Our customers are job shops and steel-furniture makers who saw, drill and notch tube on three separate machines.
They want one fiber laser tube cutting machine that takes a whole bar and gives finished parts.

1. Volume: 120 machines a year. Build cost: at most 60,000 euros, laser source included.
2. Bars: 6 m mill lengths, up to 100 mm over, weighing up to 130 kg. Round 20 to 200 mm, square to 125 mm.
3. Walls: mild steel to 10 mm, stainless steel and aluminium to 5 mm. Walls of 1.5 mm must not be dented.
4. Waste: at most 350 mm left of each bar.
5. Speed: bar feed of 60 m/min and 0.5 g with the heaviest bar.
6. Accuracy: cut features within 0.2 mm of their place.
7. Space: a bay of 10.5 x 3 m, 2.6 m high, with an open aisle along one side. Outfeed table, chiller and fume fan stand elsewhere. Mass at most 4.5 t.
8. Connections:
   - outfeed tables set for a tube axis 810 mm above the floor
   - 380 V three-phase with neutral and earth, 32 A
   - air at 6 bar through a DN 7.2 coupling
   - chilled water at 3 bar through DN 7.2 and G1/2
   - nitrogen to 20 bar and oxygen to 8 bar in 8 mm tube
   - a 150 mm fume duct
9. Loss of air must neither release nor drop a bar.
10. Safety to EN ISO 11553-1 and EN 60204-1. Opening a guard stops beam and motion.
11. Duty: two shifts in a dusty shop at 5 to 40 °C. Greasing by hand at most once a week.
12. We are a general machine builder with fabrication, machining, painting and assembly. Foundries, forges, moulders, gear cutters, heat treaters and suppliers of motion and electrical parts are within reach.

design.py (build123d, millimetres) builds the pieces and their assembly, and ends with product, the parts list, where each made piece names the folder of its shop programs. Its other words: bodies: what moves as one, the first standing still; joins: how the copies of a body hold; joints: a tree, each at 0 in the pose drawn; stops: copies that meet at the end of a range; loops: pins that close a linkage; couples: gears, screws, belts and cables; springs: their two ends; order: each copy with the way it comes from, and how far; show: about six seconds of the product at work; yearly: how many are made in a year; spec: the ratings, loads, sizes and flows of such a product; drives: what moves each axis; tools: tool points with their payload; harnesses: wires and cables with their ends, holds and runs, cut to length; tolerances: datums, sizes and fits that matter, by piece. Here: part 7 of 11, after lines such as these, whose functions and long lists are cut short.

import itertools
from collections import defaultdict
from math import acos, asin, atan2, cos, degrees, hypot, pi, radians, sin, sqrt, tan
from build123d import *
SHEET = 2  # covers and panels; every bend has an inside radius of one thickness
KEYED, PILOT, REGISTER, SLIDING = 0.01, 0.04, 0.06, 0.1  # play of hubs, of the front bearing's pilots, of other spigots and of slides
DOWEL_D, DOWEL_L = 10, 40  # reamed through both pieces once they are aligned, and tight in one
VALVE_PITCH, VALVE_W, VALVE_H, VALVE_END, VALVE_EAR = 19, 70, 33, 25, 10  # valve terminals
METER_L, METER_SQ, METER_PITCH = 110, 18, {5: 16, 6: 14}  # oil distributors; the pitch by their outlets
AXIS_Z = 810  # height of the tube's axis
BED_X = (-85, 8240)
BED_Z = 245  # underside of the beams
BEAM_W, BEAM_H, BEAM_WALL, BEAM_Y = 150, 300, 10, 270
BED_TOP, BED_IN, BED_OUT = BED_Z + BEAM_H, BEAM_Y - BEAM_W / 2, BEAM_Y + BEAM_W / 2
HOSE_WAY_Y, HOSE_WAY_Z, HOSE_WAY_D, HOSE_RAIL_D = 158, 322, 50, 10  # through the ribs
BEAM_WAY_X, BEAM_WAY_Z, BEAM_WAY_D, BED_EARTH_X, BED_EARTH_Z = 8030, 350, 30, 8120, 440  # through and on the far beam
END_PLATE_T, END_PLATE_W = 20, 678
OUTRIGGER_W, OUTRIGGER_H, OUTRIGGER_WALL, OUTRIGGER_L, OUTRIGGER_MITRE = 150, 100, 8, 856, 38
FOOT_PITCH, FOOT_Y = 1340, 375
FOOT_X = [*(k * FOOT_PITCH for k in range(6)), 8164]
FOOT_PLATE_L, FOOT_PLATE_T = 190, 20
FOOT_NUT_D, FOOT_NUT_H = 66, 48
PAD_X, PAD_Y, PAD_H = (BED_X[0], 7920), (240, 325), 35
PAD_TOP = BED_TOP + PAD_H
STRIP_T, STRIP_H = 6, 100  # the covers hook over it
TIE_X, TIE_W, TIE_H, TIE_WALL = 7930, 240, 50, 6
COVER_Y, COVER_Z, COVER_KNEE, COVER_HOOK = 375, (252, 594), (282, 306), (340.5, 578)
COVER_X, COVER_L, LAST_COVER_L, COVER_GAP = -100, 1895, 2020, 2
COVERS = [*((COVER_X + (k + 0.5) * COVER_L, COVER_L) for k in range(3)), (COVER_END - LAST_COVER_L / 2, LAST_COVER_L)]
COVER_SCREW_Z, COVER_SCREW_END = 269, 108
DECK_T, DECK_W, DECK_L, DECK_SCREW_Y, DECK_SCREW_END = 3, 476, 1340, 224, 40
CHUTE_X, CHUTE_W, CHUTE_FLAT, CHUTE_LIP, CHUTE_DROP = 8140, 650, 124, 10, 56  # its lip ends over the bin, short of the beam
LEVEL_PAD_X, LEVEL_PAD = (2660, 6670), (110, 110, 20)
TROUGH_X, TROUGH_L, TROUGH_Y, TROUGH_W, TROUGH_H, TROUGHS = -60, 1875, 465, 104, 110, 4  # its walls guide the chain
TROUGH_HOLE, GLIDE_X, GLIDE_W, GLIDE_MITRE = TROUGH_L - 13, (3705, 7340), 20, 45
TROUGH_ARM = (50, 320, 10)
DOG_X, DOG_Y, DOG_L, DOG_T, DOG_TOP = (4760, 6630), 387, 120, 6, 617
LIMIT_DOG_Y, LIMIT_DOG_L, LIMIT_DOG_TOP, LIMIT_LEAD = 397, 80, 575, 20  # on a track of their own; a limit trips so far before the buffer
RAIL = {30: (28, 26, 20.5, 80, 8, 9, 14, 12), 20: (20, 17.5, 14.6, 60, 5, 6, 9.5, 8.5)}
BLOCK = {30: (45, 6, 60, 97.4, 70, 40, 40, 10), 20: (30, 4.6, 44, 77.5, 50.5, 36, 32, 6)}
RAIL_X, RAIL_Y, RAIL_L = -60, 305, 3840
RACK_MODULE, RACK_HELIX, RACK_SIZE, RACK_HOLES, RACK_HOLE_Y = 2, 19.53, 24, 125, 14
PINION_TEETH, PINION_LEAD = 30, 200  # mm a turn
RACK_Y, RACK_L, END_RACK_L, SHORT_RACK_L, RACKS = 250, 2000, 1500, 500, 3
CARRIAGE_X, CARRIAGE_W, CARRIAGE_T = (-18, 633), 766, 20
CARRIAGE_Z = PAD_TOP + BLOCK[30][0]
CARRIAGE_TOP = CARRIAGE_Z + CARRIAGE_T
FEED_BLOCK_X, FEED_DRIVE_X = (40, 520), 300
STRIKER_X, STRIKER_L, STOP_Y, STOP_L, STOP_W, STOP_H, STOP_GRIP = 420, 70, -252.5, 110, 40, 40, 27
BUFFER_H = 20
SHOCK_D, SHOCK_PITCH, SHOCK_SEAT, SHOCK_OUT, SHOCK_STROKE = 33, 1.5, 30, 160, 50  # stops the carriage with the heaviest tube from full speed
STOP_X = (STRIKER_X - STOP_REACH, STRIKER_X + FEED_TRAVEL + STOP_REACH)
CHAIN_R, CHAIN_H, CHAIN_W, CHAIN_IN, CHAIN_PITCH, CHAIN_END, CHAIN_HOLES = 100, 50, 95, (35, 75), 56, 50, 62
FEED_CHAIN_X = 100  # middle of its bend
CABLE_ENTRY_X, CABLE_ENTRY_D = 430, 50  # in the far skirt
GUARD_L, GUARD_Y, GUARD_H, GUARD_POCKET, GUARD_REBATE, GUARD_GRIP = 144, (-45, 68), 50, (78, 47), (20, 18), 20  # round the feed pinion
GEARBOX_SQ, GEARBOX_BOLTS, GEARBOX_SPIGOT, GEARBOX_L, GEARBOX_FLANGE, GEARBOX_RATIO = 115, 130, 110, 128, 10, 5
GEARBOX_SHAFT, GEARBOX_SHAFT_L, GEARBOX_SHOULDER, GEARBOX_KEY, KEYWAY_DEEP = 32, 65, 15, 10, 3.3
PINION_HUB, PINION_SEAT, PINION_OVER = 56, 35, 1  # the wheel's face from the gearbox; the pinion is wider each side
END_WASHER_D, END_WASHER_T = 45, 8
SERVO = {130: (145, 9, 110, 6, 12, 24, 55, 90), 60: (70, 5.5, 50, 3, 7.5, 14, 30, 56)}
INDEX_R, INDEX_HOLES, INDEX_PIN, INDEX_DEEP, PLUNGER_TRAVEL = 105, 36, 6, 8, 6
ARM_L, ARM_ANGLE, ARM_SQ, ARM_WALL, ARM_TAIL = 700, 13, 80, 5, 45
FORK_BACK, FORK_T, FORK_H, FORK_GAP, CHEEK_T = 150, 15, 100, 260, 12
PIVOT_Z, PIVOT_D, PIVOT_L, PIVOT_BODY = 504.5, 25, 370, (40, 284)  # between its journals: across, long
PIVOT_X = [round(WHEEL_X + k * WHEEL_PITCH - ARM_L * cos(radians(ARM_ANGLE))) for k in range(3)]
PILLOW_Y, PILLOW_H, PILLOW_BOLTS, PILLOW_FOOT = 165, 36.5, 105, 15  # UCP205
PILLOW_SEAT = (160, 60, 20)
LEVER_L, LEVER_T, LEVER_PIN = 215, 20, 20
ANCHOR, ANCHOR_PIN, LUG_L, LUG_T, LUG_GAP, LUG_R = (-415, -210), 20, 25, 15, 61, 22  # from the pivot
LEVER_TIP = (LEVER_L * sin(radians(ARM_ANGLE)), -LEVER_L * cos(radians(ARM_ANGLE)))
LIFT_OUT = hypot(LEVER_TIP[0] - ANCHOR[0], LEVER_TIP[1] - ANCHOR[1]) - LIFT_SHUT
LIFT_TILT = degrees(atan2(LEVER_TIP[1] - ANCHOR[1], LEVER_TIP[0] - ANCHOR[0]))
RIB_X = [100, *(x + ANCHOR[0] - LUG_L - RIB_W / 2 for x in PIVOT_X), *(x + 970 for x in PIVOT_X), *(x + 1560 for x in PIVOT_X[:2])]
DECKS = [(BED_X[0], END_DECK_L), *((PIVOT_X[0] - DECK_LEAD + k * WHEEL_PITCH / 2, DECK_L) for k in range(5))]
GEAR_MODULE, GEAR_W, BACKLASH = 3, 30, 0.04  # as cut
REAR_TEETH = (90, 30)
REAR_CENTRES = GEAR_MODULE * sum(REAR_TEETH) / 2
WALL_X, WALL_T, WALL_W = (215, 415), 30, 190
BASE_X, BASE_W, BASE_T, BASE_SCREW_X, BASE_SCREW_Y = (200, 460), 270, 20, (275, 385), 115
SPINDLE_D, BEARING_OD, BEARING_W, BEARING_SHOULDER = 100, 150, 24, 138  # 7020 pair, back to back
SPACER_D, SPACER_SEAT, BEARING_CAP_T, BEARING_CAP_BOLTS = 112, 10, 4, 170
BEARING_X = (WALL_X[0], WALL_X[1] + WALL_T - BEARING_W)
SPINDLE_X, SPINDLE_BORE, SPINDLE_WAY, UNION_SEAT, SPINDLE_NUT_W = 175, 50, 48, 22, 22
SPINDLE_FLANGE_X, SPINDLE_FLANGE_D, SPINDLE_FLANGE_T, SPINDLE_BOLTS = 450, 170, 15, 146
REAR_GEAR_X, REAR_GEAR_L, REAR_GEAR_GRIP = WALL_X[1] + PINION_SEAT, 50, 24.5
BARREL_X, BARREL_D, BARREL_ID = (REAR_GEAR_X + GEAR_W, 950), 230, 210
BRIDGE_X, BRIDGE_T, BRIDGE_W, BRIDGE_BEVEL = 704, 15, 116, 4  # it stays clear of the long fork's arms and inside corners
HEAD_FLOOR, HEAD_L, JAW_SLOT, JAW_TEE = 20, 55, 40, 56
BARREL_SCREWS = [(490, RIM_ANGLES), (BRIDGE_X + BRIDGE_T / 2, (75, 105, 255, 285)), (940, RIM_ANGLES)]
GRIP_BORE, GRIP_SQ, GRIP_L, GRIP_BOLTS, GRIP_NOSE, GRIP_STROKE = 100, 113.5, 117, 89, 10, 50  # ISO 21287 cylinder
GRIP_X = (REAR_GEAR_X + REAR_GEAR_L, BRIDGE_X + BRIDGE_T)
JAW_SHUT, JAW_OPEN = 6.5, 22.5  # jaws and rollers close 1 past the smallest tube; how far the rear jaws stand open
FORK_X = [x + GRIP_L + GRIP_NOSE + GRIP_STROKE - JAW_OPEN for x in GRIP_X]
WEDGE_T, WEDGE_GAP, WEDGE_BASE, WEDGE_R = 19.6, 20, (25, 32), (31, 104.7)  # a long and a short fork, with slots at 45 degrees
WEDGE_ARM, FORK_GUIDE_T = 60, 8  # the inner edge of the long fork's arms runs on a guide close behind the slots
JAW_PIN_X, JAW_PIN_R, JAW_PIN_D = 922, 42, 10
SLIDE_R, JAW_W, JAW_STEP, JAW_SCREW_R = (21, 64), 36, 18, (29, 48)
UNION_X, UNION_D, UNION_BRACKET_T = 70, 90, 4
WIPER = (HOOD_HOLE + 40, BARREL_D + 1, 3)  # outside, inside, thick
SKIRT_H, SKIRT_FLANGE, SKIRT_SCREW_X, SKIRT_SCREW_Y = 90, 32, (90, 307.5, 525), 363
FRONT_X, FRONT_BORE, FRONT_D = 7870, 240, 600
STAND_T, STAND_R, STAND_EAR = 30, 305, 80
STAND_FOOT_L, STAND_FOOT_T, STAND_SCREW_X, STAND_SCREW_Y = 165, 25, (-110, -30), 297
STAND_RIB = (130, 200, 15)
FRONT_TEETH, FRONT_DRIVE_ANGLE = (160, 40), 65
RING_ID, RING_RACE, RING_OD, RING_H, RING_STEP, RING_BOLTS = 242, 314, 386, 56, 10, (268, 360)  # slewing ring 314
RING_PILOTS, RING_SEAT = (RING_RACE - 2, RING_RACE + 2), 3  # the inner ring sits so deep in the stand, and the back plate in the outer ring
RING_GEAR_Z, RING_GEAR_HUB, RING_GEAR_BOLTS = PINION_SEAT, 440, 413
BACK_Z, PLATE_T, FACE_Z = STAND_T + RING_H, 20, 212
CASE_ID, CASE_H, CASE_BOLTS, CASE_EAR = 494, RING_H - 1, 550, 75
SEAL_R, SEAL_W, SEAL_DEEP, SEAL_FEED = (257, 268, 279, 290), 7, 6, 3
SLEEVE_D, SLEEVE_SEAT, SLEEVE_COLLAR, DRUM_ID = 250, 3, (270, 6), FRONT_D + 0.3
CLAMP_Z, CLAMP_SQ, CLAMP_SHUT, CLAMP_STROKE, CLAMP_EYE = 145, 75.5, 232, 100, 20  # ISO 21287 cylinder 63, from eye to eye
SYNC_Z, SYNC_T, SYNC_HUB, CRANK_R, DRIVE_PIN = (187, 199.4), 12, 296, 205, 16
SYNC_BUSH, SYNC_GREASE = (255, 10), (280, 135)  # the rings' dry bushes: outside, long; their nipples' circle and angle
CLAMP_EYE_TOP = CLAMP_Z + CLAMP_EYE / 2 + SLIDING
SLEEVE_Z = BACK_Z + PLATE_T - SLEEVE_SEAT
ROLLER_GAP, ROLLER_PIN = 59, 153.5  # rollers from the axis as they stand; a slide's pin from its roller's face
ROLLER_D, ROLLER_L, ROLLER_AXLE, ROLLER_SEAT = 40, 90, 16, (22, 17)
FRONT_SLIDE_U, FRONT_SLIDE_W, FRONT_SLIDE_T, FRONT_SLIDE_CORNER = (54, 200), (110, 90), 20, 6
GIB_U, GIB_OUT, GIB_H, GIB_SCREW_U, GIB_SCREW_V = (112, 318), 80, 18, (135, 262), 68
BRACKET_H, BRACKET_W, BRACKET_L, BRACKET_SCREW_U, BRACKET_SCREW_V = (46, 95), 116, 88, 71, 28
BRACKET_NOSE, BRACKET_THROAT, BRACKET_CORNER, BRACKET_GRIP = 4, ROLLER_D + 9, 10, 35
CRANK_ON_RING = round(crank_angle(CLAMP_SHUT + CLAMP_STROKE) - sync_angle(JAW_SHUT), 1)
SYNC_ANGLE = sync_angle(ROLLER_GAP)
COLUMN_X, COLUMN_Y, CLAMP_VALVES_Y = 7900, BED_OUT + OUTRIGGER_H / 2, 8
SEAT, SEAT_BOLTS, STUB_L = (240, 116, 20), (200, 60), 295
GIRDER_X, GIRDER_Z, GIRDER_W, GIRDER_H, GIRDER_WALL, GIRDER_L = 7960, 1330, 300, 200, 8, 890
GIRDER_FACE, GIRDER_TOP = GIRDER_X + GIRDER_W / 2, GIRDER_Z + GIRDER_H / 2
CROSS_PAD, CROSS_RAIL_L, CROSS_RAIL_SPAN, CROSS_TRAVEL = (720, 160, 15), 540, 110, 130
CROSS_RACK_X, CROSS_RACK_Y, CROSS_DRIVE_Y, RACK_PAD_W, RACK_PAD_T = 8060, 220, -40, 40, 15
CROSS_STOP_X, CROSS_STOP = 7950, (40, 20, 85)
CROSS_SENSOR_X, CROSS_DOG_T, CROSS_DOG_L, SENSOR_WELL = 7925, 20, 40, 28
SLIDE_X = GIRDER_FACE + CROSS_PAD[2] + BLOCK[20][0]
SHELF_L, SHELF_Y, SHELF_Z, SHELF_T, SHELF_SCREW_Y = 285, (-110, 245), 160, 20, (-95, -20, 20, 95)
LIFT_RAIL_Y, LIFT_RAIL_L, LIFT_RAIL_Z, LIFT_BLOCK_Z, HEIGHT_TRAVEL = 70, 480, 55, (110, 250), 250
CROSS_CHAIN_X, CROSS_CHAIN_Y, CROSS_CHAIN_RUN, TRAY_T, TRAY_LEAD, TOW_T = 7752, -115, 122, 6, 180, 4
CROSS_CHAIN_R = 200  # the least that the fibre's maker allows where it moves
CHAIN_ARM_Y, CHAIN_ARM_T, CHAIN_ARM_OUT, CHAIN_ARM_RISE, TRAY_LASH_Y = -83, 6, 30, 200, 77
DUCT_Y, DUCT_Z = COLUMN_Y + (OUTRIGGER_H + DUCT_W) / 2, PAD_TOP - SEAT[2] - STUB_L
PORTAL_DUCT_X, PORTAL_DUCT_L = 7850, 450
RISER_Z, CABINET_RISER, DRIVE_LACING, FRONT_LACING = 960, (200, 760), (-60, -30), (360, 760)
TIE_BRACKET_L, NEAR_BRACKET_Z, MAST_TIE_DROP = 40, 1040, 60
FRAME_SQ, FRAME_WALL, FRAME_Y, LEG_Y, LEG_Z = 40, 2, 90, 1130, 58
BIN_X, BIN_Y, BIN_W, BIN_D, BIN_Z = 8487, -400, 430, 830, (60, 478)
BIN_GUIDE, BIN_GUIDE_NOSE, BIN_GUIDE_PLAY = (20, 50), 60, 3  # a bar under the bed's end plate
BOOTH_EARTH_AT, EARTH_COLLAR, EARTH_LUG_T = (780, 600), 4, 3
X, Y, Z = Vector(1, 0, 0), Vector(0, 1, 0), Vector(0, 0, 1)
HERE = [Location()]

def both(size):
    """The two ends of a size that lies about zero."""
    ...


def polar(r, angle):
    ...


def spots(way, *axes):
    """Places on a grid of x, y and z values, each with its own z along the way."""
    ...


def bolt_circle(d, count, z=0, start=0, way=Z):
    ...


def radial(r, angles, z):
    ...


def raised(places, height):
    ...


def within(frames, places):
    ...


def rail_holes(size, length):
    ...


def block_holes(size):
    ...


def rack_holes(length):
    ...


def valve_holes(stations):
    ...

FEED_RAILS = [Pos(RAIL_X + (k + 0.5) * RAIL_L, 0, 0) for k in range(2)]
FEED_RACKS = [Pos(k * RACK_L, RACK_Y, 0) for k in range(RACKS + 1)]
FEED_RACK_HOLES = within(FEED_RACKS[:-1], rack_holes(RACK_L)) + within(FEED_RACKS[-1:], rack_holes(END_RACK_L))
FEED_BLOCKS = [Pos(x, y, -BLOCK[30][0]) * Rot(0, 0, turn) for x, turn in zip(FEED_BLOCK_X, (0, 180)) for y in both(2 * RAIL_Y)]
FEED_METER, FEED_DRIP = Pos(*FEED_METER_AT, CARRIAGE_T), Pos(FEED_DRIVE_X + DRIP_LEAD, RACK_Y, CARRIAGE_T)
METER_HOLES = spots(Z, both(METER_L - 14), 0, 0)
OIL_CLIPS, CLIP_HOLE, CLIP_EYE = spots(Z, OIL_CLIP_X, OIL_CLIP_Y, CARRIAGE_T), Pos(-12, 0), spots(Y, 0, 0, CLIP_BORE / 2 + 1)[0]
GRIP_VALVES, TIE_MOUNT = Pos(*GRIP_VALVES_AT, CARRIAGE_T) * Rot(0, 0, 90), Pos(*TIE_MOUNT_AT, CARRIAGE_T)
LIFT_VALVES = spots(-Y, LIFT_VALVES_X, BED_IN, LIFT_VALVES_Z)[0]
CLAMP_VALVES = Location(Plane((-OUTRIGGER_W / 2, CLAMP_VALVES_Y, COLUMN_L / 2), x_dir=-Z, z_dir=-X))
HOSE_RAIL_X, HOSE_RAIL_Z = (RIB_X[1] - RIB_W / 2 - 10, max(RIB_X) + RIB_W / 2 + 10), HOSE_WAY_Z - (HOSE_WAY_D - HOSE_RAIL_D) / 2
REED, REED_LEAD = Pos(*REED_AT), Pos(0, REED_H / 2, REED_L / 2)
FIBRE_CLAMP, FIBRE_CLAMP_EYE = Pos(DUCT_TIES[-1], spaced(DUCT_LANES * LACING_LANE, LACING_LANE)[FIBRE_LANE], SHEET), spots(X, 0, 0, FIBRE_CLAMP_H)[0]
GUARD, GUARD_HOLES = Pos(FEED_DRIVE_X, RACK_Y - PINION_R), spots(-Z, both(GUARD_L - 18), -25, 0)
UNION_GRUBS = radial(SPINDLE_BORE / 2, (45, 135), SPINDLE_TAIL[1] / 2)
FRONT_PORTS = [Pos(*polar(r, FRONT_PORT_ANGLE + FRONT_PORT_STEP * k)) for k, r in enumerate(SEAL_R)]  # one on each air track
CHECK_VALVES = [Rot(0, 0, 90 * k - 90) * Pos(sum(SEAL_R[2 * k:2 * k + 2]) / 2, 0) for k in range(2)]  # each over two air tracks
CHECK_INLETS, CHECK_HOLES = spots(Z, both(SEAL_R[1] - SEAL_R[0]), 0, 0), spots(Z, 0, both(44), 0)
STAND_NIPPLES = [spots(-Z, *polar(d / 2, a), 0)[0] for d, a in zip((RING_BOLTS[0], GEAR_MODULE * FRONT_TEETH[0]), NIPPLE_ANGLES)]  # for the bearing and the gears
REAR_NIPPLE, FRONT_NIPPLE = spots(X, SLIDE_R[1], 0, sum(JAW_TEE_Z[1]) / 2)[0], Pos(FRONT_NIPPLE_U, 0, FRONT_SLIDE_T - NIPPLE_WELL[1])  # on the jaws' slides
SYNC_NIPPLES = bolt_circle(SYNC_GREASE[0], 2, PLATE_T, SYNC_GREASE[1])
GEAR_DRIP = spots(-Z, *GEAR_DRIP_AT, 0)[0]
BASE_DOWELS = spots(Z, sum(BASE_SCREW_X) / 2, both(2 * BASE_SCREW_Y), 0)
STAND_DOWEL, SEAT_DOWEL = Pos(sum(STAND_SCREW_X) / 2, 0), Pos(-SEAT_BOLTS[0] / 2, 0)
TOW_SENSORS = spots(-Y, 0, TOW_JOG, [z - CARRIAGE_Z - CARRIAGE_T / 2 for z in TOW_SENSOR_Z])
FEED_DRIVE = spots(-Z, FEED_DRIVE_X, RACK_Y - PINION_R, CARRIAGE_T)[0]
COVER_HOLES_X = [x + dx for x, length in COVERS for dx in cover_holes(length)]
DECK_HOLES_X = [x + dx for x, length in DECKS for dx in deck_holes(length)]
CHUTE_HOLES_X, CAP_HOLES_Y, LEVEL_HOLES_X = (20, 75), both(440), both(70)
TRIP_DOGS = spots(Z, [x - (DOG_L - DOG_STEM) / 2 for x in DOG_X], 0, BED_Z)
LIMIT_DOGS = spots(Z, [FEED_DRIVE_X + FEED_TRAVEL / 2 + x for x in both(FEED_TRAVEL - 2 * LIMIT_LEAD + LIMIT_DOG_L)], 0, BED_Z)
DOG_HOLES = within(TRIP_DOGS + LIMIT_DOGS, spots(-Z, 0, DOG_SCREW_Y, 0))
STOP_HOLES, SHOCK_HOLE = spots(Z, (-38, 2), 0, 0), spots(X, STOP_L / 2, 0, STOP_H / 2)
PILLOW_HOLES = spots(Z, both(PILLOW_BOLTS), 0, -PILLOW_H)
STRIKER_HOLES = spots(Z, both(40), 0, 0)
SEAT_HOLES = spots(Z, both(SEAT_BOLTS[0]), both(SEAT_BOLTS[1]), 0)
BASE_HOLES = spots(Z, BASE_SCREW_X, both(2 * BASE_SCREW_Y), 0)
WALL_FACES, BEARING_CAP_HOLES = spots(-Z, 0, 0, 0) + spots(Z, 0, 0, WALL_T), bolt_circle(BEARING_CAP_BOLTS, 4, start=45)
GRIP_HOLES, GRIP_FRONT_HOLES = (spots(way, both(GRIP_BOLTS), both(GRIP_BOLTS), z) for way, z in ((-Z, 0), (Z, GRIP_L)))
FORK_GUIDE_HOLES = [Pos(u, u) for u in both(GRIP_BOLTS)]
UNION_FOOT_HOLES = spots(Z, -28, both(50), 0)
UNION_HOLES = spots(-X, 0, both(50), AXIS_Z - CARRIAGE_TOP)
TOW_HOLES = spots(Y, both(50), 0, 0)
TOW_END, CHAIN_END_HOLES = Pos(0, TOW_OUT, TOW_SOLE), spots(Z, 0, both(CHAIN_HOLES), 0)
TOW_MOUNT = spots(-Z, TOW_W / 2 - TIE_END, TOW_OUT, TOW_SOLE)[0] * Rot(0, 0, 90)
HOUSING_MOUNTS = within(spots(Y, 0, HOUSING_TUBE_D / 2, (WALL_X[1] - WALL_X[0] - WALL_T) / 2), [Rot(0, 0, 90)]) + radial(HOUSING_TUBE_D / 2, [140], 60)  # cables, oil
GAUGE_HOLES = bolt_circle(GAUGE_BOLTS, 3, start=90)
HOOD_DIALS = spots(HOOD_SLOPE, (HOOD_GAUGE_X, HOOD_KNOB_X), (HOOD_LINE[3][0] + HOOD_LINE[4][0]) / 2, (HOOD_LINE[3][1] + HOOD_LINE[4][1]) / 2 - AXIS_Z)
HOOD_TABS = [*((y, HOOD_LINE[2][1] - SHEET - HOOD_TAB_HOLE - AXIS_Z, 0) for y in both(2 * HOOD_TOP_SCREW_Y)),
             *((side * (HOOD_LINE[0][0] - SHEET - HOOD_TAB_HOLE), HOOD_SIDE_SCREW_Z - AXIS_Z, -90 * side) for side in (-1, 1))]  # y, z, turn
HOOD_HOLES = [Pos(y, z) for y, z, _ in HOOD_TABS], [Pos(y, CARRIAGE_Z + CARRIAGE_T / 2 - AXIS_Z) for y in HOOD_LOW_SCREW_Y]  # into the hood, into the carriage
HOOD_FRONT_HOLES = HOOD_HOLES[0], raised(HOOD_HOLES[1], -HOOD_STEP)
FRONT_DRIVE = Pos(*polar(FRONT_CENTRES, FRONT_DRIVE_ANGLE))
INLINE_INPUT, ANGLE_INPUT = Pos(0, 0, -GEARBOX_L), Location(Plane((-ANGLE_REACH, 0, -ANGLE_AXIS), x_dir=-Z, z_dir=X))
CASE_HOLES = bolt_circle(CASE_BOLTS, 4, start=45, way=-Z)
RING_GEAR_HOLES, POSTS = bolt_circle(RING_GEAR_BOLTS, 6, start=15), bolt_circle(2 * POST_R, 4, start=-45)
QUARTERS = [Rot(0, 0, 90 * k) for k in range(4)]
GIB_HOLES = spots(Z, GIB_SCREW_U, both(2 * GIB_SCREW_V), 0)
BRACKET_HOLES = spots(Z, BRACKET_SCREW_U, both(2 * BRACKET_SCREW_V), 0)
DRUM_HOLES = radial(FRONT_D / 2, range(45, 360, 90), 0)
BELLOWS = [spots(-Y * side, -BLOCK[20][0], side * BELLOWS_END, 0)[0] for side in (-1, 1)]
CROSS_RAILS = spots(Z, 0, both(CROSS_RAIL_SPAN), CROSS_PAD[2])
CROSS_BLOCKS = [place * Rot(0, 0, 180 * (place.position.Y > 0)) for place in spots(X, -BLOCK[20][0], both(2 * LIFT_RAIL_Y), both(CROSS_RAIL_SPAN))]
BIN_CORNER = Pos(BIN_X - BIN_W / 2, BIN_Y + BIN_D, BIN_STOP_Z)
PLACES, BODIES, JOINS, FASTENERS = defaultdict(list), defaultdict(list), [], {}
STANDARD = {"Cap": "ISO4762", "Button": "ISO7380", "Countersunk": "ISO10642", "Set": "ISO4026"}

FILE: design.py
class Stage:
    """A unit that is built aside. Places and ways are given in its own frame."""

    def __init__(self, name, frame=Location(), body="frame"):
        self.name, self.frame, self.body, self.steps = name, frame, body, []

    def way(self, vector):
        return [round(v, 4) for v in (self.frame * Pos(vector)).position - self.frame.position]

    def copy(self, piece, place, body=None):
        PLACES[piece].append(self.frame * place)
        name = f"{piece}-{len(PLACES[piece])}"
        BODIES[body or self.body].append(name)
        return name

    def step(self, names, way, travel, **more):
        if not self.steps:
            self.steps.append({"put": names})
        elif isinstance(way, list):
            self.steps.append({"put": names, "path": [self.way(v) for v in way], **more})
        else:
            self.steps.append({"put": names, "from": self.way(way), "travel": travel, **more})

    def put(self, piece, places=HERE, way=None, travel=60, body=None):
        """Copies come from the way given, or each along its own z."""
        names, by_way = [], defaultdict(list)
        for place in places if isinstance(places, list) else [places]:
            names.append(self.copy(piece, place, body))
            by_way[0 if way is not None else tuple(round(v, 4) for v in place.z_axis.direction)].append(names[-1])
        for own, group in by_way.items():
            self.step(group, Vector(own) if way is None else way, travel)
        return names

    def unit(self, parts, way, travel=60):
        """The parts of one bought unit: piece, place, body."""
        names = [self.copy(*part) for part in parts]
        self.step(names, way, travel)
        return names

    def screws(self, kind, d, length, holes, grip, body=None, way=None):
        """Screws in the chucks, supports, carriage, slides, rails and racks are set with medium thread lock."""
        piece = f"{kind} screw M{d}x{length}"
        FASTENERS[piece] = {"bought": f"{STANDARD[kind]} M{d}x{length}"}
        return self.put(piece, raised(holes, grip), way, length + 2, body)

    def dowel(self, d, length, places, way=None, body=None):
        piece = f"Dowel {d}x{length}"
        FASTENERS[piece] = {"bought": f"hardened dowel pin {d} m6 x {length}, ISO 8734", "material": "bearing steel", "finish": "ground steel",
                            "grams": round(0.00617 * d * d * length)}
        return self.put(piece, places, way, length + 5, body)

    def take(self, stage, way, travel=60, **more):
        self.steps.append({"group": stage.name, "steps": stage.steps})
        self.step([f"@{stage.name}"], way, travel, **more)


def join(kind, these, those):
    """Joins each copy to its partner; a shorter list of partners repeats."""
    these, those = ([v] if isinstance(v, str) else v for v in (these, those))
    JOINS.extend([a, b, kind] for a, b in zip(these, itertools.cycle(those)))
    return these


def weld(these, those):
    return join("weld", these, those)


def meshed(teeth, angle):
    """How far a pinion is turned that stands at this angle round its gear."""
    return angle + 180 + 180 / teeth[1] + angle * teeth[0] / teeth[1]


def gearbox_of(axis):
    """Its piece, and the motor's place on it."""
    return ("Angle gearbox", ANGLE_INPUT) if axis == "front chuck" else ("Gearbox", INLINE_INPUT)


def fit_gearbox(stage, place, axis, turn):
    piece, motor = gearbox_of(axis)
    return stage.unit([(piece, place), (f"{piece} shaft", place * Rot(0, 0, turn), f"{axis} pinion"),
                       (f"{piece} hub", place * motor, f"{axis} rotor")], -place.z_axis.direction, 80)


def fit_motor(stage, place, axis, hub, sockets):
    for hole in within([place], bolt_circle(GEARBOX_BOLTS, 4, 0, 45, -Z)):
        stage.screws("Cap", 8, 25, [hole], GEARBOX_FLANGE, way=[hole.z_axis.direction * 60, (hole.position - place.position) / 2])
    place, motor = place * gearbox_of(axis)[1] * Rot(0, 0, sockets), f"{axis.capitalize()} motor"
    _, shaft = stage.unit([(motor, place), (f"{motor} shaft", place, f"{axis} rotor")], -place.z_axis.direction, 70)
    join("clamp", hub, shaft)
    stage.screws("Cap", 8, 25, within([place], bolt_circle(SERVO[130][0], 4, 0, 45, -Z)), SERVO[130][4])


def fit_rack_drive(stage, place, axis, sockets):
    drive = Stage(f"{axis} gearbox", stage.frame * place, stage.body)
    _, shaft, hub = fit_gearbox(drive, Location(), axis, -90)
    pinion = Pos(0, 0, GEARBOX_SHAFT_L - RACK_SIZE / 2) * Rot(0, 0, -90)
    join("clamp", drive.put("Rack pinion", pinion, body=f"{axis} pinion"), shaft)
    stage.take(drive, Z, 70, lead=-round(PINION_LEAD / tan(radians(RACK_HELIX)), 1), at=list(drive.frame.position))
    fit_motor(stage, place, axis, hub, sockets)


def fit_chuck_drive(stage, place, axis, pinion, turn, sockets):
    *_, hub = fit_gearbox(stage, place, axis, turn)
    body, end = f"{axis} pinion", place * Pos(0, 0, PINION_SEAT + GEAR_W + PINION_OVER)
    stage.put(pinion, place * Pos(0, 0, PINION_SEAT) * Rot(0, 0, turn), body=body)
    stage.put("End washer", end, body=body)
    stage.screws("Countersunk", 12, 30, [end], END_WASHER_T, body)
    fit_motor(stage, place, axis, hub, sockets)


def fit_sensors(stage, places, piece="Proximity sensor"):
    stage.put(piece, places, -places[0].z_axis.direction, 40)
    stage.put("Sensor nut", places, travel=20)


def fit_valves(stage, piece, place, stations):
    stage.put(piece, place)
    stage.screws("Cap", 5, 20, within([place], valve_holes(stations)), VALVE_EAR)


def fit_oilers(stage, piece, distributor, nozzle):
    stage.put(piece, distributor)
    stage.screws("Cap", 5, 25, within([distributor], METER_HOLES), METER_SQ)
    stage.put("Drip nozzle", nozzle)


def fit_dials(stage, gauge, knob):
    stage.put("Pressure gauge", gauge)
    stage.screws("Button", 3, 6, within([gauge], GAUGE_HOLES), 2)  # four turns in the sheet carry a gauge of 130 g
    stage.put("Regulator", knob, -knob.z_axis.direction)
    stage.put("Regulator nut", knob)


def fit_button(stage, piece, place):
    stage.put(piece, place)
    stage.put("Socket nut" if piece == "Data socket" else "Button nut", place * Pos(0, 0, -SHEET) * Rot(180, 0, 0), travel=48)


def fit_earth_stud(stage, place, sheet):
    weld(sheet, stage.put("Earth stud", place))
    stage.put("Earth nut", place * Pos(0, 0, EARTH_COLLAR + EARTH_LUG_T))


def fit_stop_button(stage, place):
    out = place.z_axis.direction
    stage.unit([("Stop button", place), ("Stop button head", place)], out)
    for piece in ("Stop button nut", "Stop button contacts"):
        stage.put(piece, place, -out, 40)


def on(machine, frame=Location(), body="frame"):
    """Goes on with the machine itself, in another frame and on another body."""
    stage = Stage(machine.name, frame, body)
    stage.steps = machine.steps
    return stage


def build_bed(bed):
    """MAG welded, then stress-relieved and milled."""
    middle = BED_Z + BEAM_H / 2
    beams = bed.put("Near beam", Pos(0, -BEAM_Y, middle))
    ribs = weld(bed.put("Bed rib", spots(Z, RIB_X, 0, middle), Y), beams)
    weld(ribs[1:], bed.put("Hose rail", spots(X, HOSE_RAIL_X[0], HOSE_WAY_Y, HOSE_RAIL_Z), travel=HOSE_RAIL_X[1]))
    beams += bed.put("Far beam", Pos(0, BEAM_Y, middle), Y)
    weld(ribs, beams[1])
    outriggers = bed.put("Outrigger", spots(Z, FOOT_X, 0, BED_Z - OUTRIGGER_H / 2), -Z)
    ties = bed.put("Bed tie", Pos(TIE_X, 0, BED_Z), -Z)
    ties += bed.put("Rear end plate", Pos(BED_X[0] - END_PLATE_T / 2, 0, BED_Z), -X)
    ties += bed.put("Front end plate", Pos(BED_X[1] + END_PLATE_T / 2, 0, BED_Z), X)
    for beam in beams:
        weld(outriggers + ties, beam)
    sides = [Rot(0, 0, 180), Location()]
    feet = [Pos(x, 0) * side * Pos(0, FOOT_Y) for side in sides for x in FOOT_X]
    weld(bed.put("Foot plate", raised(feet, BED_Z - OUTRIGGER_H), -Z), outriggers)
    weld(bed.put("Near rail pad", Pos(0, -RAIL_Y, PAD_TOP)) + bed.put("Far rail pad", Pos(0, RAIL_Y, PAD_TOP)), beams)
    weld(bed.put("Cover strip", spots(Z, 0, both(2 * BED_OUT + STRIP_T), COVER_Z[1] - SHEET), travel=110), beams)
    seats = spots(Z, PIVOT_X, both(2 * BED_IN - PILLOW_SEAT[1]), PIVOT_Z - PILLOW_H - PILLOW_SEAT[2])
    weld(bed.put("Pillow seat", seats, travel=150), beams)
    for k, x in enumerate(PIVOT_X):
        weld(bed.put("Anchor lug", spots(Y, x + ANCHOR[0], both(LUG_GAP + LUG_T), PIVOT_Z + ANCHOR[1]), X), ribs[k + 1])
    stubs = weld(bed.put("Portal stub", spots(Z, COLUMN_X, both(2 * COLUMN_Y), PAD_TOP - SEAT[2] - STUB_L), travel=320), beams)
    weld(bed.put("Portal seat", spots(Z, COLUMN_X, both(2 * COLUMN_Y), PAD_TOP - SEAT[2])), stubs)
    tray = weld(bed.put("Cable tray", Pos(0, DUCT_Y, DUCT_Z), Y), stubs[1])
    butts = [TROUGH_X + k * TROUGH_L for k in range(TROUGHS + 1)]
    arms = weld(bed.put("Trough arm", spots(Z, [OUTRIGGER_W, *butts[1:-1], butts[-1] - TROUGH_ARM[0] / 2], TROUGH_Y, BED_Z), -Z), beams[1])
    troughs = [name for x in butts[:-1] for name in bed.put("Chain trough", Pos(x, TROUGH_Y, BED_Z))]
    weld(weld(troughs, arms), arms[1:])
    glides = spots(Z, GLIDE_X[0], [TROUGH_Y + y for y in both(TROUGH_W - 2 * SHEET - GLIDE_W)], BED_Z + SHEET + CHAIN_H / 2)
    weld(weld(bed.put("Chain glide", within(glides, QUARTERS[3:]), travel=120), troughs[2]), troughs[3])
    weld(bed.put("Bin guide", Pos(BIN_X - BIN_W / 2 - BIN_GUIDE_PLAY, 0, BED_Z), X), "Front end plate-1")
    weld(bed.put("Bin stop", BIN_CORNER, Z, 200), beams[1])
    fit_earth_stud(bed, spots(Y, BED_EARTH_X, BED_OUT, BED_EARTH_Z)[0] * QUARTERS[1], beams[1])
    bed.put("Foot lock nut", raised(feet, BED_Z - OUTRIGGER_H - FOOT_PLATE_T - FOOT_NUT_H), -Z)
    bed.put("Levelling foot", feet, -Z, 150)
    join("snap", bed.put("Fibre clamp", PLACES["Cable tray"][0] * FIBRE_CLAMP), tray)
    fit_valves(bed, "Lift valves", LIFT_VALVES, 3)


def build_support(machine, number, x):
    pivot, body = Pos(x, 0, PIVOT_Z), f"arm {number}"
    arm = Stage(f"support {number}", pivot * Rot(0, -ARM_ANGLE, 0), body)
    tube = arm.put("Support arm")
    weld(arm.put("Support lever", Pos(0, 0, -LEVER_L), -Z, 100), tube)
    shaft = weld(arm.put("Pivot shaft", spots(Y, 0, 0, 0), travel=240), tube)
    fork = weld(arm.put("Fork plate", Pos(ARM_L - FORK_BACK, 0), X), tube)
    weld(arm.put("Fork cheek", spots(Z, ARM_L, both(FORK_GAP + CHEEK_T), 0), X), fork)
    wheel = Stage(f"wheel {number}", arm.frame * spots(-Y, ARM_L, 0, 0)[0], body)
    wheel.put("Support wheel", body=f"wheel {number}")
    wheel.put("Wheel axle", travel=270)
    arm.take(wheel, X, 200)
    outside = FORK_GAP / 2 + CHEEK_T
    arm.screws("Button", 10, 25, spots(Y, ARM_L, outside, 0) + spots(-Y, ARM_L, -outside, 0), 0)
    plunger = spots(-Y, ARM_L, -outside, INDEX_R)[0]
    arm.unit([("Index plunger", plunger), ("Index pin", plunger, f"index pin {number}")], -Y, 25)
    for side in (-1, 1):
        place, inner = Rot(0, ARM_ANGLE, 0) * Pos(0, side * PILLOW_Y), Rot(0, 0, 90 - 90 * side) * spots(-Y, 0, PILLOW_Y, 0)[0]
        join("clamp", arm.unit([("Pillow block", place, "frame"), ("Pillow block ring", inner)], Y * side)[1], shaft)
    bed = on(machine, pivot)
    cylinder = Pos(ANCHOR[0], 0, ANCHOR[1]) * Rot(0, 90 - LIFT_TILT, 0)
    barrel, _ = bed.unit([("Lift cylinder", cylinder, f"lift cylinder {number}"), ("Lift rod", cylinder * Pos(0, 0, LIFT_OUT), f"lift rod {number}")], [X * 50, Z * 360])
    join("clamp", bed.put("Reed switch", cylinder * REED, [Y * 40, Z * 360], body=f"lift cylinder {number}"), barrel)
    bed.take(arm, Z, 330)
    bed.screws("Cap", 12, 35, within(spots(Z, 0, both(2 * PILLOW_Y), 0), PILLOW_HOLES), PILLOW_FOOT)
    pin = bed.put("Anchor pin", spots(-Y, ANCHOR[0], -LUG_GAP / 2 - LUG_T, ANCHOR[1]), travel=100)
    join("snap", bed.put("Anchor circlip", spots(Y, ANCHOR[0], LUG_GAP / 2 + LUG_T + 0.25, ANCHOR[1])), pin)
    bed.put("Lever pin", spots(-Y, LEVER_TIP[0], -LEVER_T, LEVER_TIP[1]), travel=90, body=f"lift rod {number}")
    bed.put("Lever nut", spots(Y, LEVER_TIP[0], LEVER_T, LEVER_TIP[1]), body=f"lift rod {number}")


def build_ways(bed):
    decks = ["End deck", "Support deck", "Plain deck", "Support deck", "Plain deck", "Support deck"]
    for piece, (x, _) in zip(decks, DECKS):
        bed.put(piece, Pos(x, 0, BED_TOP), travel=280)
    bed.screws("Button", 6, 12, spots(Z, DECK_HOLES_X, both(2 * DECK_SCREW_Y), BED_TOP), DECK_T)
    pads = spots(Z, LEVEL_PAD_X, DECK_SCREW_Y, BED_TOP + DECK_T)
    bed.put("Level pad", pads)
    bed.screws("Cap", 6, 25, within(pads, spots(Z, LEVEL_HOLES_X, 0, 0)), LEVEL_PAD[2] - 7)
    bed.put("Slag chute", Pos(CHUTE_X, 0, BED_TOP))
    bed.screws("Button", 6, 12, spots(Z, [CHUTE_X + x for x in CHUTE_HOLES_X], both(2 * DECK_SCREW_Y), BED_TOP), SHEET)
    rails = within(spots(Z, 0, both(2 * RAIL_Y), PAD_TOP), FEED_RAILS)
    bed.put("Feed rail", rails[::2])
    bed.put("Feed rail", rails[1::2])
    bed.screws("Cap", 8, 30, within(rails, rail_holes(30, RAIL_L)), RAIL[30][1] - RAIL[30][7])
    bed.put("Rack", raised(FEED_RACKS[:-1:2], PAD_TOP))
    bed.put("Rack", raised(FEED_RACKS[1:-1:2], PAD_TOP))
    bed.put("End rack", raised(FEED_RACKS[-1:], PAD_TOP))
    bed.screws("Cap", 6, 30, raised(FEED_RACK_HOLES, PAD_TOP), RACK_SIZE - 7)
    for side in (-1, 1):
        for x, length in COVERS:
            place = Pos(x, side * BED_OUT, COVER_SCREW_Z) * Rot(0, 0, 90 - 90 * side)
            bed.put("Side cover" if length == COVER_L else "Long side cover", place, [Z * 20, Y * side * 25, Z * 350])
        bed.screws("Button", 6, 12, spots(Y * side, COVER_HOLES_X, side * BED_OUT, COVER_SCREW_Z), SHEET)
    cap = Stage("end cap", Pos(COVER_X, 0, COVER_Z[1]))
    wrap = cap.put("End cap")
    for side in (-1, 1):
        weld(cap.put("End cap cheek", Pos(0, side * (COVER_Y - SHEET / 2)), Y * side), wrap)
    bed.take(cap, -X)
    bed.screws("Button", 6, 12, spots(Z, BED_X[0] - END_PLATE_T / 2, CAP_HOLES_Y, COVER_Z[1]), 0)


def build_feed_chain(bed):
    bed.put("Trip dog", TRIP_DOGS, [-Z * 10, -X * 100, -Z * 380])
    bed.put("Limit dog", LIMIT_DOGS, -Z, 100)
    bed.screws("Cap", 8, 16, DOG_HOLES, DOG_T)
    bed.put("Feed chain", Pos(FEED_CHAIN_X, TROUGH_Y, BED_Z + SHEET + CHAIN_H / 2 + CHAIN_R), travel=120)
    bed.screws("Cap", 6, 20, within(PLACES["Chain trough"][1:2], spots(Z, TROUGH_HOLE, both(CHAIN_HOLES), SHEET)), (CHAIN_H - CHAIN_IN[0]) / 2)


REAR, FRONT = spots(X, (0, FRONT_X), 0, AXIS_Z)

def build_rear_rotor():
    """The jaw works are built first; the barrel goes over them from behind."""
    rotor = Stage("rear chuck rotor", REAR, "rear chuck")
    second = Stage("second wedge drive", REAR, "rear chuck")
    for k, (stage, fork, screw) in enumerate(((rotor, "Long wedge fork", 40), (second, "Short wedge fork", 50))):
        body, place = f"wedge fork {k + 1}", Pos(0, 0, GRIP_X[k]) * QUARTERS[2 * k]
        stage.unit([("Grip cylinder", place), ("Grip rod", place * Pos(0, 0, GRIP_STROKE - JAW_OPEN), body)], Z)
        if stage is second:
            stage.put("Fork guide", place * Pos(0, 0, GRIP_L))
            stage.screws("Button", 10, 25, within([place * Pos(0, 0, GRIP_L)], FORK_GUIDE_HOLES), FORK_GUIDE_T)
        stage.put(fork, Pos(0, 0, FORK_X[k]) * QUARTERS[k], body=body)
        stage.screws("Cap", 12, screw, [Pos(0, 0, FORK_X[k])], WEDGE_BASE[k], body)
    second.put("Cylinder bridge", Pos(0, 0, BRIDGE_X), -Z)
    second.screws("Cap", 10, 30, raised(GRIP_HOLES, -GRIP_X[1]), BRIDGE_T)
    rotor.take(second, Y, 130)
    rotor.put("Chuck head", Pos(0, 0, BARREL_X[1]))
    for k, turn in enumerate(QUARTERS):
        jaw = on(rotor, REAR * turn * Pos(JAW_OPEN, 0, BARREL_X[1]), f"rear jaw {k + 1}")
        slide = jaw.put(("Low rear slide", "High rear slide")[k % 2], HERE, X, 100)
        jaw.put("Flush grease nipple", REAR_NIPPLE)
        join("press", jaw.dowel(JAW_PIN_D, 35, spots(Y, JAW_PIN_R, -17.5, JAW_PIN_X - BARREL_X[1])), slide)
        jaw.put("Rear jaw", Pos(0, 0, HEAD_L + 1))
        jaw.screws("Cap", 6, 20, spots(Z, JAW_SCREW_R, 0, HEAD_L + 1), 11)
    rotor.put("Chuck barrel", Pos(0, 0, BARREL_X[0]), -Z, 460)
    rotor.put("Rear gear", Pos(0, 0, REAR_GEAR_X), -Z)
    for x, angles in BARREL_SCREWS:
        rotor.screws("Countersunk", 6, 20, radial(BARREL_D / 2, angles, x), 0)
    rotor.screws("Cap", 10, 40, raised(GRIP_HOLES, -GRIP_X[0]), REAR_GEAR_GRIP)
    rotor.put("Spindle", Pos(0, 0, SPINDLE_X), -Z)
    rotor.screws("Cap", 8, 20, bolt_circle(SPINDLE_BOLTS, 6, SPINDLE_FLANGE_X + 8.5, way=-Z), 0)
    return rotor


def build_rear_chuck():
    chuck = Stage("rear chuck", REAR, "carriage")
    base = on(chuck, body="carriage").put("Housing base", Pos(BASE_X[0], 0, CARRIAGE_TOP))
    walls = weld(chuck.put("Housing rear wall", Pos(0, 0, WALL_X[0]), Y) + chuck.put("Housing front wall", Pos(0, 0, WALL_X[1]), Y), base)
    weld(walls, chuck.put("Housing tube", Pos(0, 0, WALL_X[0] + WALL_T), Y, 200))
    chuck.put("Tie mount", within([Pos(0, 0, WALL_X[0] + WALL_T)], HOUSING_MOUNTS))

    def fit_bearing(end):
        place, face = Pos(0, 0, BEARING_X[end]), Pos(0, 0, WALL_X[end]) * WALL_FACES[end]
        rings = chuck.unit([("Spindle bearing outer", place), ("Spindle bearing inner", place, "rear chuck")], face.z_axis.direction)
        join("press", rings, [walls[end], "Spindle-1"])
        chuck.put("Bearing cap", face)
        chuck.screws("Countersunk", 5, 16, within([face], BEARING_CAP_HOLES), BEARING_CAP_T)

    fit_bearing(1)
    chuck.take(build_rear_rotor(), Z, 290)
    chuck.put("Drip nozzle", Pos(0, 0, WALL_X[1]) * GEAR_DRIP)
    chuck.put("Spindle spacer", Pos(0, 0, BEARING_X[0] + BEARING_W), -Z, 260, "rear chuck")
    fit_bearing(0)
    chuck.put("Spindle nut", Pos(0, 0, WALL_X[0] - SPINDLE_NUT_W), -Z, body="rear chuck")
    chuck.unit([("Rotary union", Pos(0, 0, UNION_X)), ("Rotary union rotor", Pos(0, 0, UNION_X), "rear chuck")], -Z)
    chuck.screws("Set", 6, 12, within([Pos(0, 0, SPINDLE_X)], UNION_GRUBS), 12 - REGISTER / 2, "rear chuck")
    return chuck


def build_carriage(machine):
    carriage = on(machine, Pos(0, 0, CARRIAGE_Z), "carriage")
    for pair in (FEED_BLOCKS[:2], FEED_BLOCKS[2:]):
        carriage.put("Feed block", pair, X, 2 * RAIL_L)
    bed, stops = on(machine), [Pos(STOP_X[0], STOP_Y, PAD_TOP), Pos(STOP_X[1], STOP_Y, PAD_TOP) * Rot(0, 0, 180)]
    bed.put("Stop block", stops)
    bed.screws("Cap", 12, 50, within(stops, STOP_HOLES), STOP_GRIP)
    bed.put("Feed buffer", within(stops, SHOCK_HOLE), travel=SHOCK_SEAT + 5)
    table = Stage("carriage plate", carriage.frame, "carriage")
    table.put("Carriage plate")
    table.put("Striker", Pos(STRIKER_X, STOP_Y), -Z)
    table.screws("Cap", 12, 40, within([Pos(STRIKER_X, STOP_Y)], STRIKER_HOLES), CARRIAGE_T)
    table.put("Pinion guard", GUARD, -Z)
    table.screws("Cap", 6, 30, within([GUARD], GUARD_HOLES), GUARD_GRIP)
    fit_valves(table, "Grip valves", GRIP_VALVES, 2)
    fit_oilers(table, "Carriage oil distributor", FEED_METER, FEED_DRIP)
    table.put("Tie mount", TIE_MOUNT)
    table.put("Tube clip", OIL_CLIPS)
    table.screws("Button", 5, 10, within(OIL_CLIPS, [CLIP_HOLE]), 1.6)
    carriage.take(table, Z)
    carriage.screws("Cap", 8, 20, within(FEED_BLOCKS, block_holes(30)), CARRIAGE_T - 9)
    fit_rack_drive(carriage, FEED_DRIVE, "feed", -90)
    carriage.take(build_rear_chuck(), Z, 340)
    carriage.screws("Cap", 12, 40, raised(BASE_HOLES, CARRIAGE_T), BASE_T)
    join("press", carriage.dowel(DOWEL_D, DOWEL_L, BASE_DOWELS), "Carriage plate-1")
    bracket = Pos(UNION_X, 0, CARRIAGE_T)
    carriage.put("Union bracket", bracket, -X)
    carriage.screws("Cap", 6, 12, within([bracket], UNION_FOOT_HOLES + UNION_HOLES), UNION_BRACKET_T)
    chuck = on(machine, REAR, "carriage")
    fit_chuck_drive(chuck, Pos(-REAR_CENTRES, 0, WALL_X[1]), "rear chuck", "Rear pinion", meshed(REAR_TEETH, 180), 0)
    edge = Pos(FEED_DRIVE_X, CARRIAGE_W / 2, CARRIAGE_T / 2)
    tow = Stage("chain tow", carriage.frame * edge, "carriage")
    tow.put("Chain tow")
    tow.put("Feed chain end", TOW_END, -Z)
    tow.screws("Cap", 6, 12, within([TOW_END], CHAIN_END_HOLES), TOW_T)
    fit_sensors(tow, TOW_SENSORS[:1])
    fit_sensors(tow, TOW_SENSORS[1:], "Limit sensor")
    tow.put("Twin tie mount", TOW_MOUNT)
    carriage.take(tow, Y)
    carriage.screws("Cap", 6, 16, within([edge], TOW_HOLES), TOW_T)
    for piece, turn in zip(("Far hood skirt", "Hood skirt"), QUARTERS[::2]):
        carriage.put(piece, Pos(sum(CARRIAGE_X) / 2, 0, CARRIAGE_T) * turn * Pos(0, SKIRT_SCREW_Y))
    carriage.screws("Button", 6, 12, spots(Z, SKIRT_SCREW_X, both(2 * SKIRT_SCREW_Y), CARRIAGE_T), SHEET)
    join("snap", carriage.put("Grommet", spots(-Y, CABLE_ENTRY_X, CARRIAGE_W / 2 - 0.5, CARRIAGE_T + SKIRT_H / 2), Y, 20), "Far hood skirt-1")
    hood = Stage("hood", Pos(0, 0, AXIS_Z), "carriage")
    wrap = hood.put("Hood")
    weld(hood.put("Hood tab", [spots(X, CARRIAGE_X[0], y, z)[0] * Rot(0, 0, turn) for y, z, turn in HOOD_TABS], -X), wrap)
    weld(hood.put("Hood rim", spots(X, CARRIAGE_X[1], 0, 0)), wrap)
    fit_dials(hood, *HOOD_DIALS)
    carriage.take(hood, Z, 300)
    chuck.put("Hood back", Pos(0, 0, CARRIAGE_X[0] - SHEET), -Z)
    front = Stage("hood front", REAR * Pos(0, 0, CARRIAGE_X[1]), "carriage")
    join("glue", front.put("Hood front"), front.put("Barrel wiper", Pos(0, 0, -WIPER[2]), -Z))
    chuck.take(front, Z, 430)
    for way, x, rows in zip((-Z, Z), CARRIAGE_X, (HOOD_HOLES, HOOD_FRONT_HOLES)):
        for holes, length in zip(rows, (8, 12)):
            chuck.screws("Button", 6, length, within(holes, spots(way, 0, 0, x)), SHEET)


CRANK_PIN, CLAMP_POST = Vector(polar(CRANK_R, SYNC_ANGLE + CRANK_ON_RING)), POSTS[0].position
CLAMP_OUT = (CRANK_PIN - CLAMP_POST).length - CLAMP_SHUT
FRONT_JAW_ORDER = (0, 2, 1, 3)


def build_front_chuck(machine):
    chuck = Stage("front chuck", FRONT)
    stand = chuck.put("Chuck stand")
    floor = on(chuck, Pos(FRONT_X, 0, PAD_TOP))
    feet = weld(floor.put("Near stand foot", Pos(0, -STAND_SCREW_Y), -Z) + floor.put("Stand foot", Pos(0, STAND_SCREW_Y), -Z), stand)
    weld(weld(floor.put("Stand rib", spots(Z, 0, both(2 * (PAD_Y[0] + STAND_RIB[2])), STAND_FOOT_T), -X), stand), feet)
    seat = Pos(0, 0, STAND_T - RING_SEAT)
    chuck.unit([("Chuck bearing inner", seat), ("Chuck bearing outer", seat, "front chuck")], Z)
    chuck.screws("Cap", 10, 45, bolt_circle(RING_BOLTS[0], 12, way=-Z), 0)
    fit_chuck_drive(chuck, FRONT_DRIVE, "front chuck", "Front pinion", meshed(FRONT_TEETH, FRONT_DRIVE_ANGLE), 0)
    chuck.put("Gear case", Pos(0, 0, STAND_T))
    chuck.screws("Cap", 8, 45, CASE_HOLES, 0)
    chuck.put("Air fitting", within(FRONT_PORTS, spots(-Z, 0, 0, STAND_T)))
    chuck.put("Grease nipple", STAND_NIPPLES)
    for r in SEAL_R:
        chuck.put(f"Air seal {2 * r}", Pos(0, 0, STAND_T + CASE_H - SEAL_DEEP))
    back = Stage("chuck back plate", FRONT, "front chuck")
    disc = back.put("Chuck back plate", Pos(0, 0, BACK_Z))
    weld(back.put("Chuck post", raised(POSTS, BACK_Z + PLATE_T)), disc)
    back.put("Ring gear", Pos(0, 0, RING_GEAR_Z), -Z)
    back.screws("Cap", 8, 25, raised(RING_GEAR_HOLES, BACK_Z), PLATE_T - 9)
    chuck.take(back, Z)
    rotor = on(chuck, FRONT, "front chuck")
    rotor.screws("Cap", 10, 30, bolt_circle(RING_BOLTS[1], 12, BACK_Z), PLATE_T - 11)
    rotor.put("Twin check valve", raised(CHECK_VALVES, BACK_Z + PLATE_T))
    rotor.screws("Cap", 4, 16, within(raised(CHECK_VALVES, BACK_Z + PLATE_T), CHECK_HOLES), 8)
    for k in range(2):
        place = QUARTERS[k] * Location(Plane(CLAMP_POST + Z * CLAMP_Z, x_dir=CRANK_PIN - CLAMP_POST, z_dir=Z))
        rotor.unit([("Clamp cylinder", place, f"clamp cylinder {k + 1}"), ("Clamp rod", place * Pos(CLAMP_OUT, 0), f"clamp rod {k + 1}")], Z, 120)
    rotor.put("Post spacer", raised(POSTS[:2], CLAMP_EYE_TOP))
    rotor.put("Chuck sleeve", Pos(0, 0, SLEEVE_Z), travel=120)
    for k, pin in enumerate(("Short crank pin", "Long crank pin")):
        sync = Stage(f"synchronising ring {k + 1}", FRONT * QUARTERS[k] * Pos(0, 0, SYNC_Z[k]), f"ring {k + 1}")
        scroll = sync.put("Synchronising ring", Rot(0, 0, SYNC_ANGLE))
        join("press", sync.put("Ring bush", Pos(0, 0, (SYNC_T - SYNC_BUSH[1]) / 2)), scroll)
        sync.put(pin, spots(-Z, *CRANK_PIN))
        rotor.take(sync, Z, 90)
    rotor.put("Chuck face plate", Pos(0, 0, FACE_Z))
    rotor.screws("Cap", 8, 25, raised(POSTS, FACE_Z), PLATE_T - 9)
    rotor.put("Grease nipple", raised(SYNC_NIPPLES, FACE_Z))
    face = Pos(0, 0, FACE_Z + PLATE_T)
    rotor.put("Chuck drum", face, travel=160)
    rotor.screws("Button", 5, 10, within([Pos(0, 0, FACE_Z + PLATE_T / 2)], DRUM_HOLES), SHEET + (DRUM_ID - FRONT_D) / 2)
    for k in FRONT_JAW_ORDER:
        rotor.take(build_front_jaw(k, FRONT * face * QUARTERS[k] * Pos(ROLLER_GAP, 0)), Z, 130)
    for turn in QUARTERS:
        jaw = on(chuck, FRONT * face * turn, "front chuck")
        jaw.put("Jaw guide", HERE, X, 200)
        jaw.screws("Cap", 8, 25, GIB_HOLES, GIB_H - 8.5)
    machine.take(chuck, Z, 150)
    machine.screws("Cap", 16, 45, spots(Z, [FRONT_X + x for x in STAND_SCREW_X], both(2 * STAND_SCREW_Y), PAD_TOP), STAND_FOOT_T)
    dowels = within(spots(Z, FRONT_X, both(2 * STAND_SCREW_Y), PAD_TOP + STAND_FOOT_T - DOWEL_L), [STAND_DOWEL])
    join("press", machine.dowel(DOWEL_D, DOWEL_L, dowels), feet)


def build_front_jaw(k, frame):
    jaw, height = Stage(f"front jaw {k + 1}", frame, f"front jaw {k + 1}"), BRACKET_H[k % 2]
    slide = jaw.put("Front slide")
    jaw.put("Flush grease nipple", FRONT_NIPPLE)
    track = Pos(ROLLER_PIN, 0, SYNC_Z[k % 2] + SYNC_T - FACE_Z - PLATE_T)
    join("press", jaw.put(("Long drive pin", "Short drive pin")[k % 2], track, -Z), slide)
    jaw.put("Track roller", track, -Z)
    bracket = jaw.put(("Low roller bracket", "High roller bracket")[k % 2], Pos(0, 0, FRONT_SLIDE_T))
    jaw.screws("Cap", 10, 50, raised(BRACKET_HOLES, FRONT_SLIDE_T), BRACKET_GRIP)
    axle = spots(Y, ROLLER_D / 2, 0, FRONT_SLIDE_T + height - BRACKET_H[0] / 2)[0]
    roller = Stage(f"roller {k + 1}", frame * axle, f"roller {k + 1}")
    shell = roller.put("Chuck roller")
    join("press", roller.put("Roller bearing", raised(HERE + spots(-Z, 0, 0, 0), ROLLER_L / 2 - ROLLER_SEAT[1])), shell)
    jaw.take(roller, -X)
    join("press", jaw.put("Roller axle", axle, travel=120), bracket)
    return jaw


SLIDE = Pos(SLIDE_X, 0, GIRDER_Z)
CROSS_RACK = Pos(CROSS_RACK_X, CROSS_RACK_Y, GIRDER_TOP + RACK_PAD_T) * Rot(0, 0, -90)
CROSS_CHAIN = Pos(CROSS_CHAIN_X, CROSS_CHAIN_Y, GIRDER_Z + SHELF_Z + SHELF_T + CHAIN_ARM_RISE - CHAIN_H / 2 - CROSS_CHAIN_R)


def build_portal(machine):
    portal, feet = Stage("portal"), spots(Z, COLUMN_X, both(2 * COLUMN_Y), PAD_TOP)
    girder = portal.put("Portal girder", Pos(GIRDER_X, 0, GIRDER_Z))
    columns = weld(portal.put("Portal column", raised(feet, SEAT[2]), -Z), girder)
    weld(portal.put("Portal foot", feet, -Z), columns)
    face = spots(X, GIRDER_FACE, 0, GIRDER_Z)
    pad = weld(portal.put("Cross rail pad", face), girder)
    weld(portal.put("Cross rack pad", CROSS_RACK), girder)
    ends = [y + side * (CROSS_TRAVEL + BUFFER_H) for y, side in zip(SHELF_Y, (-1, 1))]
    weld(portal.put("Cross stop", [Pos(CROSS_STOP_X, y + side * CROSS_STOP[1] / 2, GIRDER_TOP) for y, side in zip(ends, (-1, 1))]), girder)
    weld(portal.put("Cross dog", spots(Z, CROSS_SENSOR_X, both(2 * (CROSS_TRAVEL - LIMIT_LEAD) + CROSS_DOG_L), GIRDER_TOP)), girder)
    floor = CROSS_CHAIN * Pos(0, 0, -CROSS_CHAIN_R - CHAIN_H / 2 - 1)
    tray = weld(portal.put("Cross chain tray", raised([floor], -TRAY_T), -X), girder)
    weld(portal.put("Lacing rail", spots(-X, COLUMN_X - OUTRIGGER_W / 2, COLUMN_Y, RISER_Z)[0] * QUARTERS[3]), columns[1])
    weld(portal.put("Portal duct", spots(Y, PORTAL_DUCT_X, -PORTAL_DUCT_L / 2, GIRDER_Z - (GIRDER_H + FRAME_SQ) / 2), -Z), girder)
    weld(portal.put("Lacing rail", spots(Y, COLUMN_X, COLUMN_Y + OUTRIGGER_H / 2, RISER_Z)[0] * QUARTERS[3]), columns[1])
    weld(portal.put("Tie bracket", spots(-X, COLUMN_X - OUTRIGGER_W / 2, -COLUMN_Y, NEAR_BRACKET_Z)), columns[0])
    weld(portal.put("Tie bracket", floor * Pos(0, CROSS_CHAIN_RUN + TRAY_LEAD - TIE_BRACKET_L / 2) * QUARTERS[1]), tray)
    weld(portal.put("Bellows plate", within([SLIDE], BELLOWS), X), pad)
    portal.put("Short rack", CROSS_RACK)
    portal.screws("Cap", 6, 30, within([CROSS_RACK], rack_holes(SHORT_RACK_L)), RACK_SIZE - 7)
    rails = within(face, CROSS_RAILS)
    portal.put("Cross rail", rails)
    portal.screws("Cap", 5, 16, within(rails, rail_holes(20, CROSS_RAIL_L)), RAIL[20][1] - RAIL[20][7])
    for side, piece, pair in ((-1, "Cross block", CROSS_BLOCKS[:2]), (1, "Far cross block", CROSS_BLOCKS[2:])):
        run = CROSS_RAIL_L / 2 + BLOCK[20][3] / 2 + 1 - LIFT_RAIL_Y
        portal.put(piece, within([SLIDE], pair), [Y * side * run, X * 60], body="cross slide")
    portal.put("Slide buffer", [spots(Y * side, CROSS_STOP_X, y, GIRDER_Z + SHELF_Z + SHELF_T / 2)[0] for y, side in zip(ends, (1, -1))], travel=25)
    machine.take(portal, Z, 620)
    for foot in feet:
        machine.screws("Cap", 16, 45, within([foot], SEAT_HOLES), SEAT[2])
    join("press", machine.dowel(DOWEL_D, DOWEL_L, raised(within(feet, [SEAT_DOWEL]), -SEAT[2])), ["Portal seat-1", "Portal seat-2"])
    fit_valves(machine, "Clamp valves", PLACES["Portal column"][0] * CLAMP_VALVES, 2)
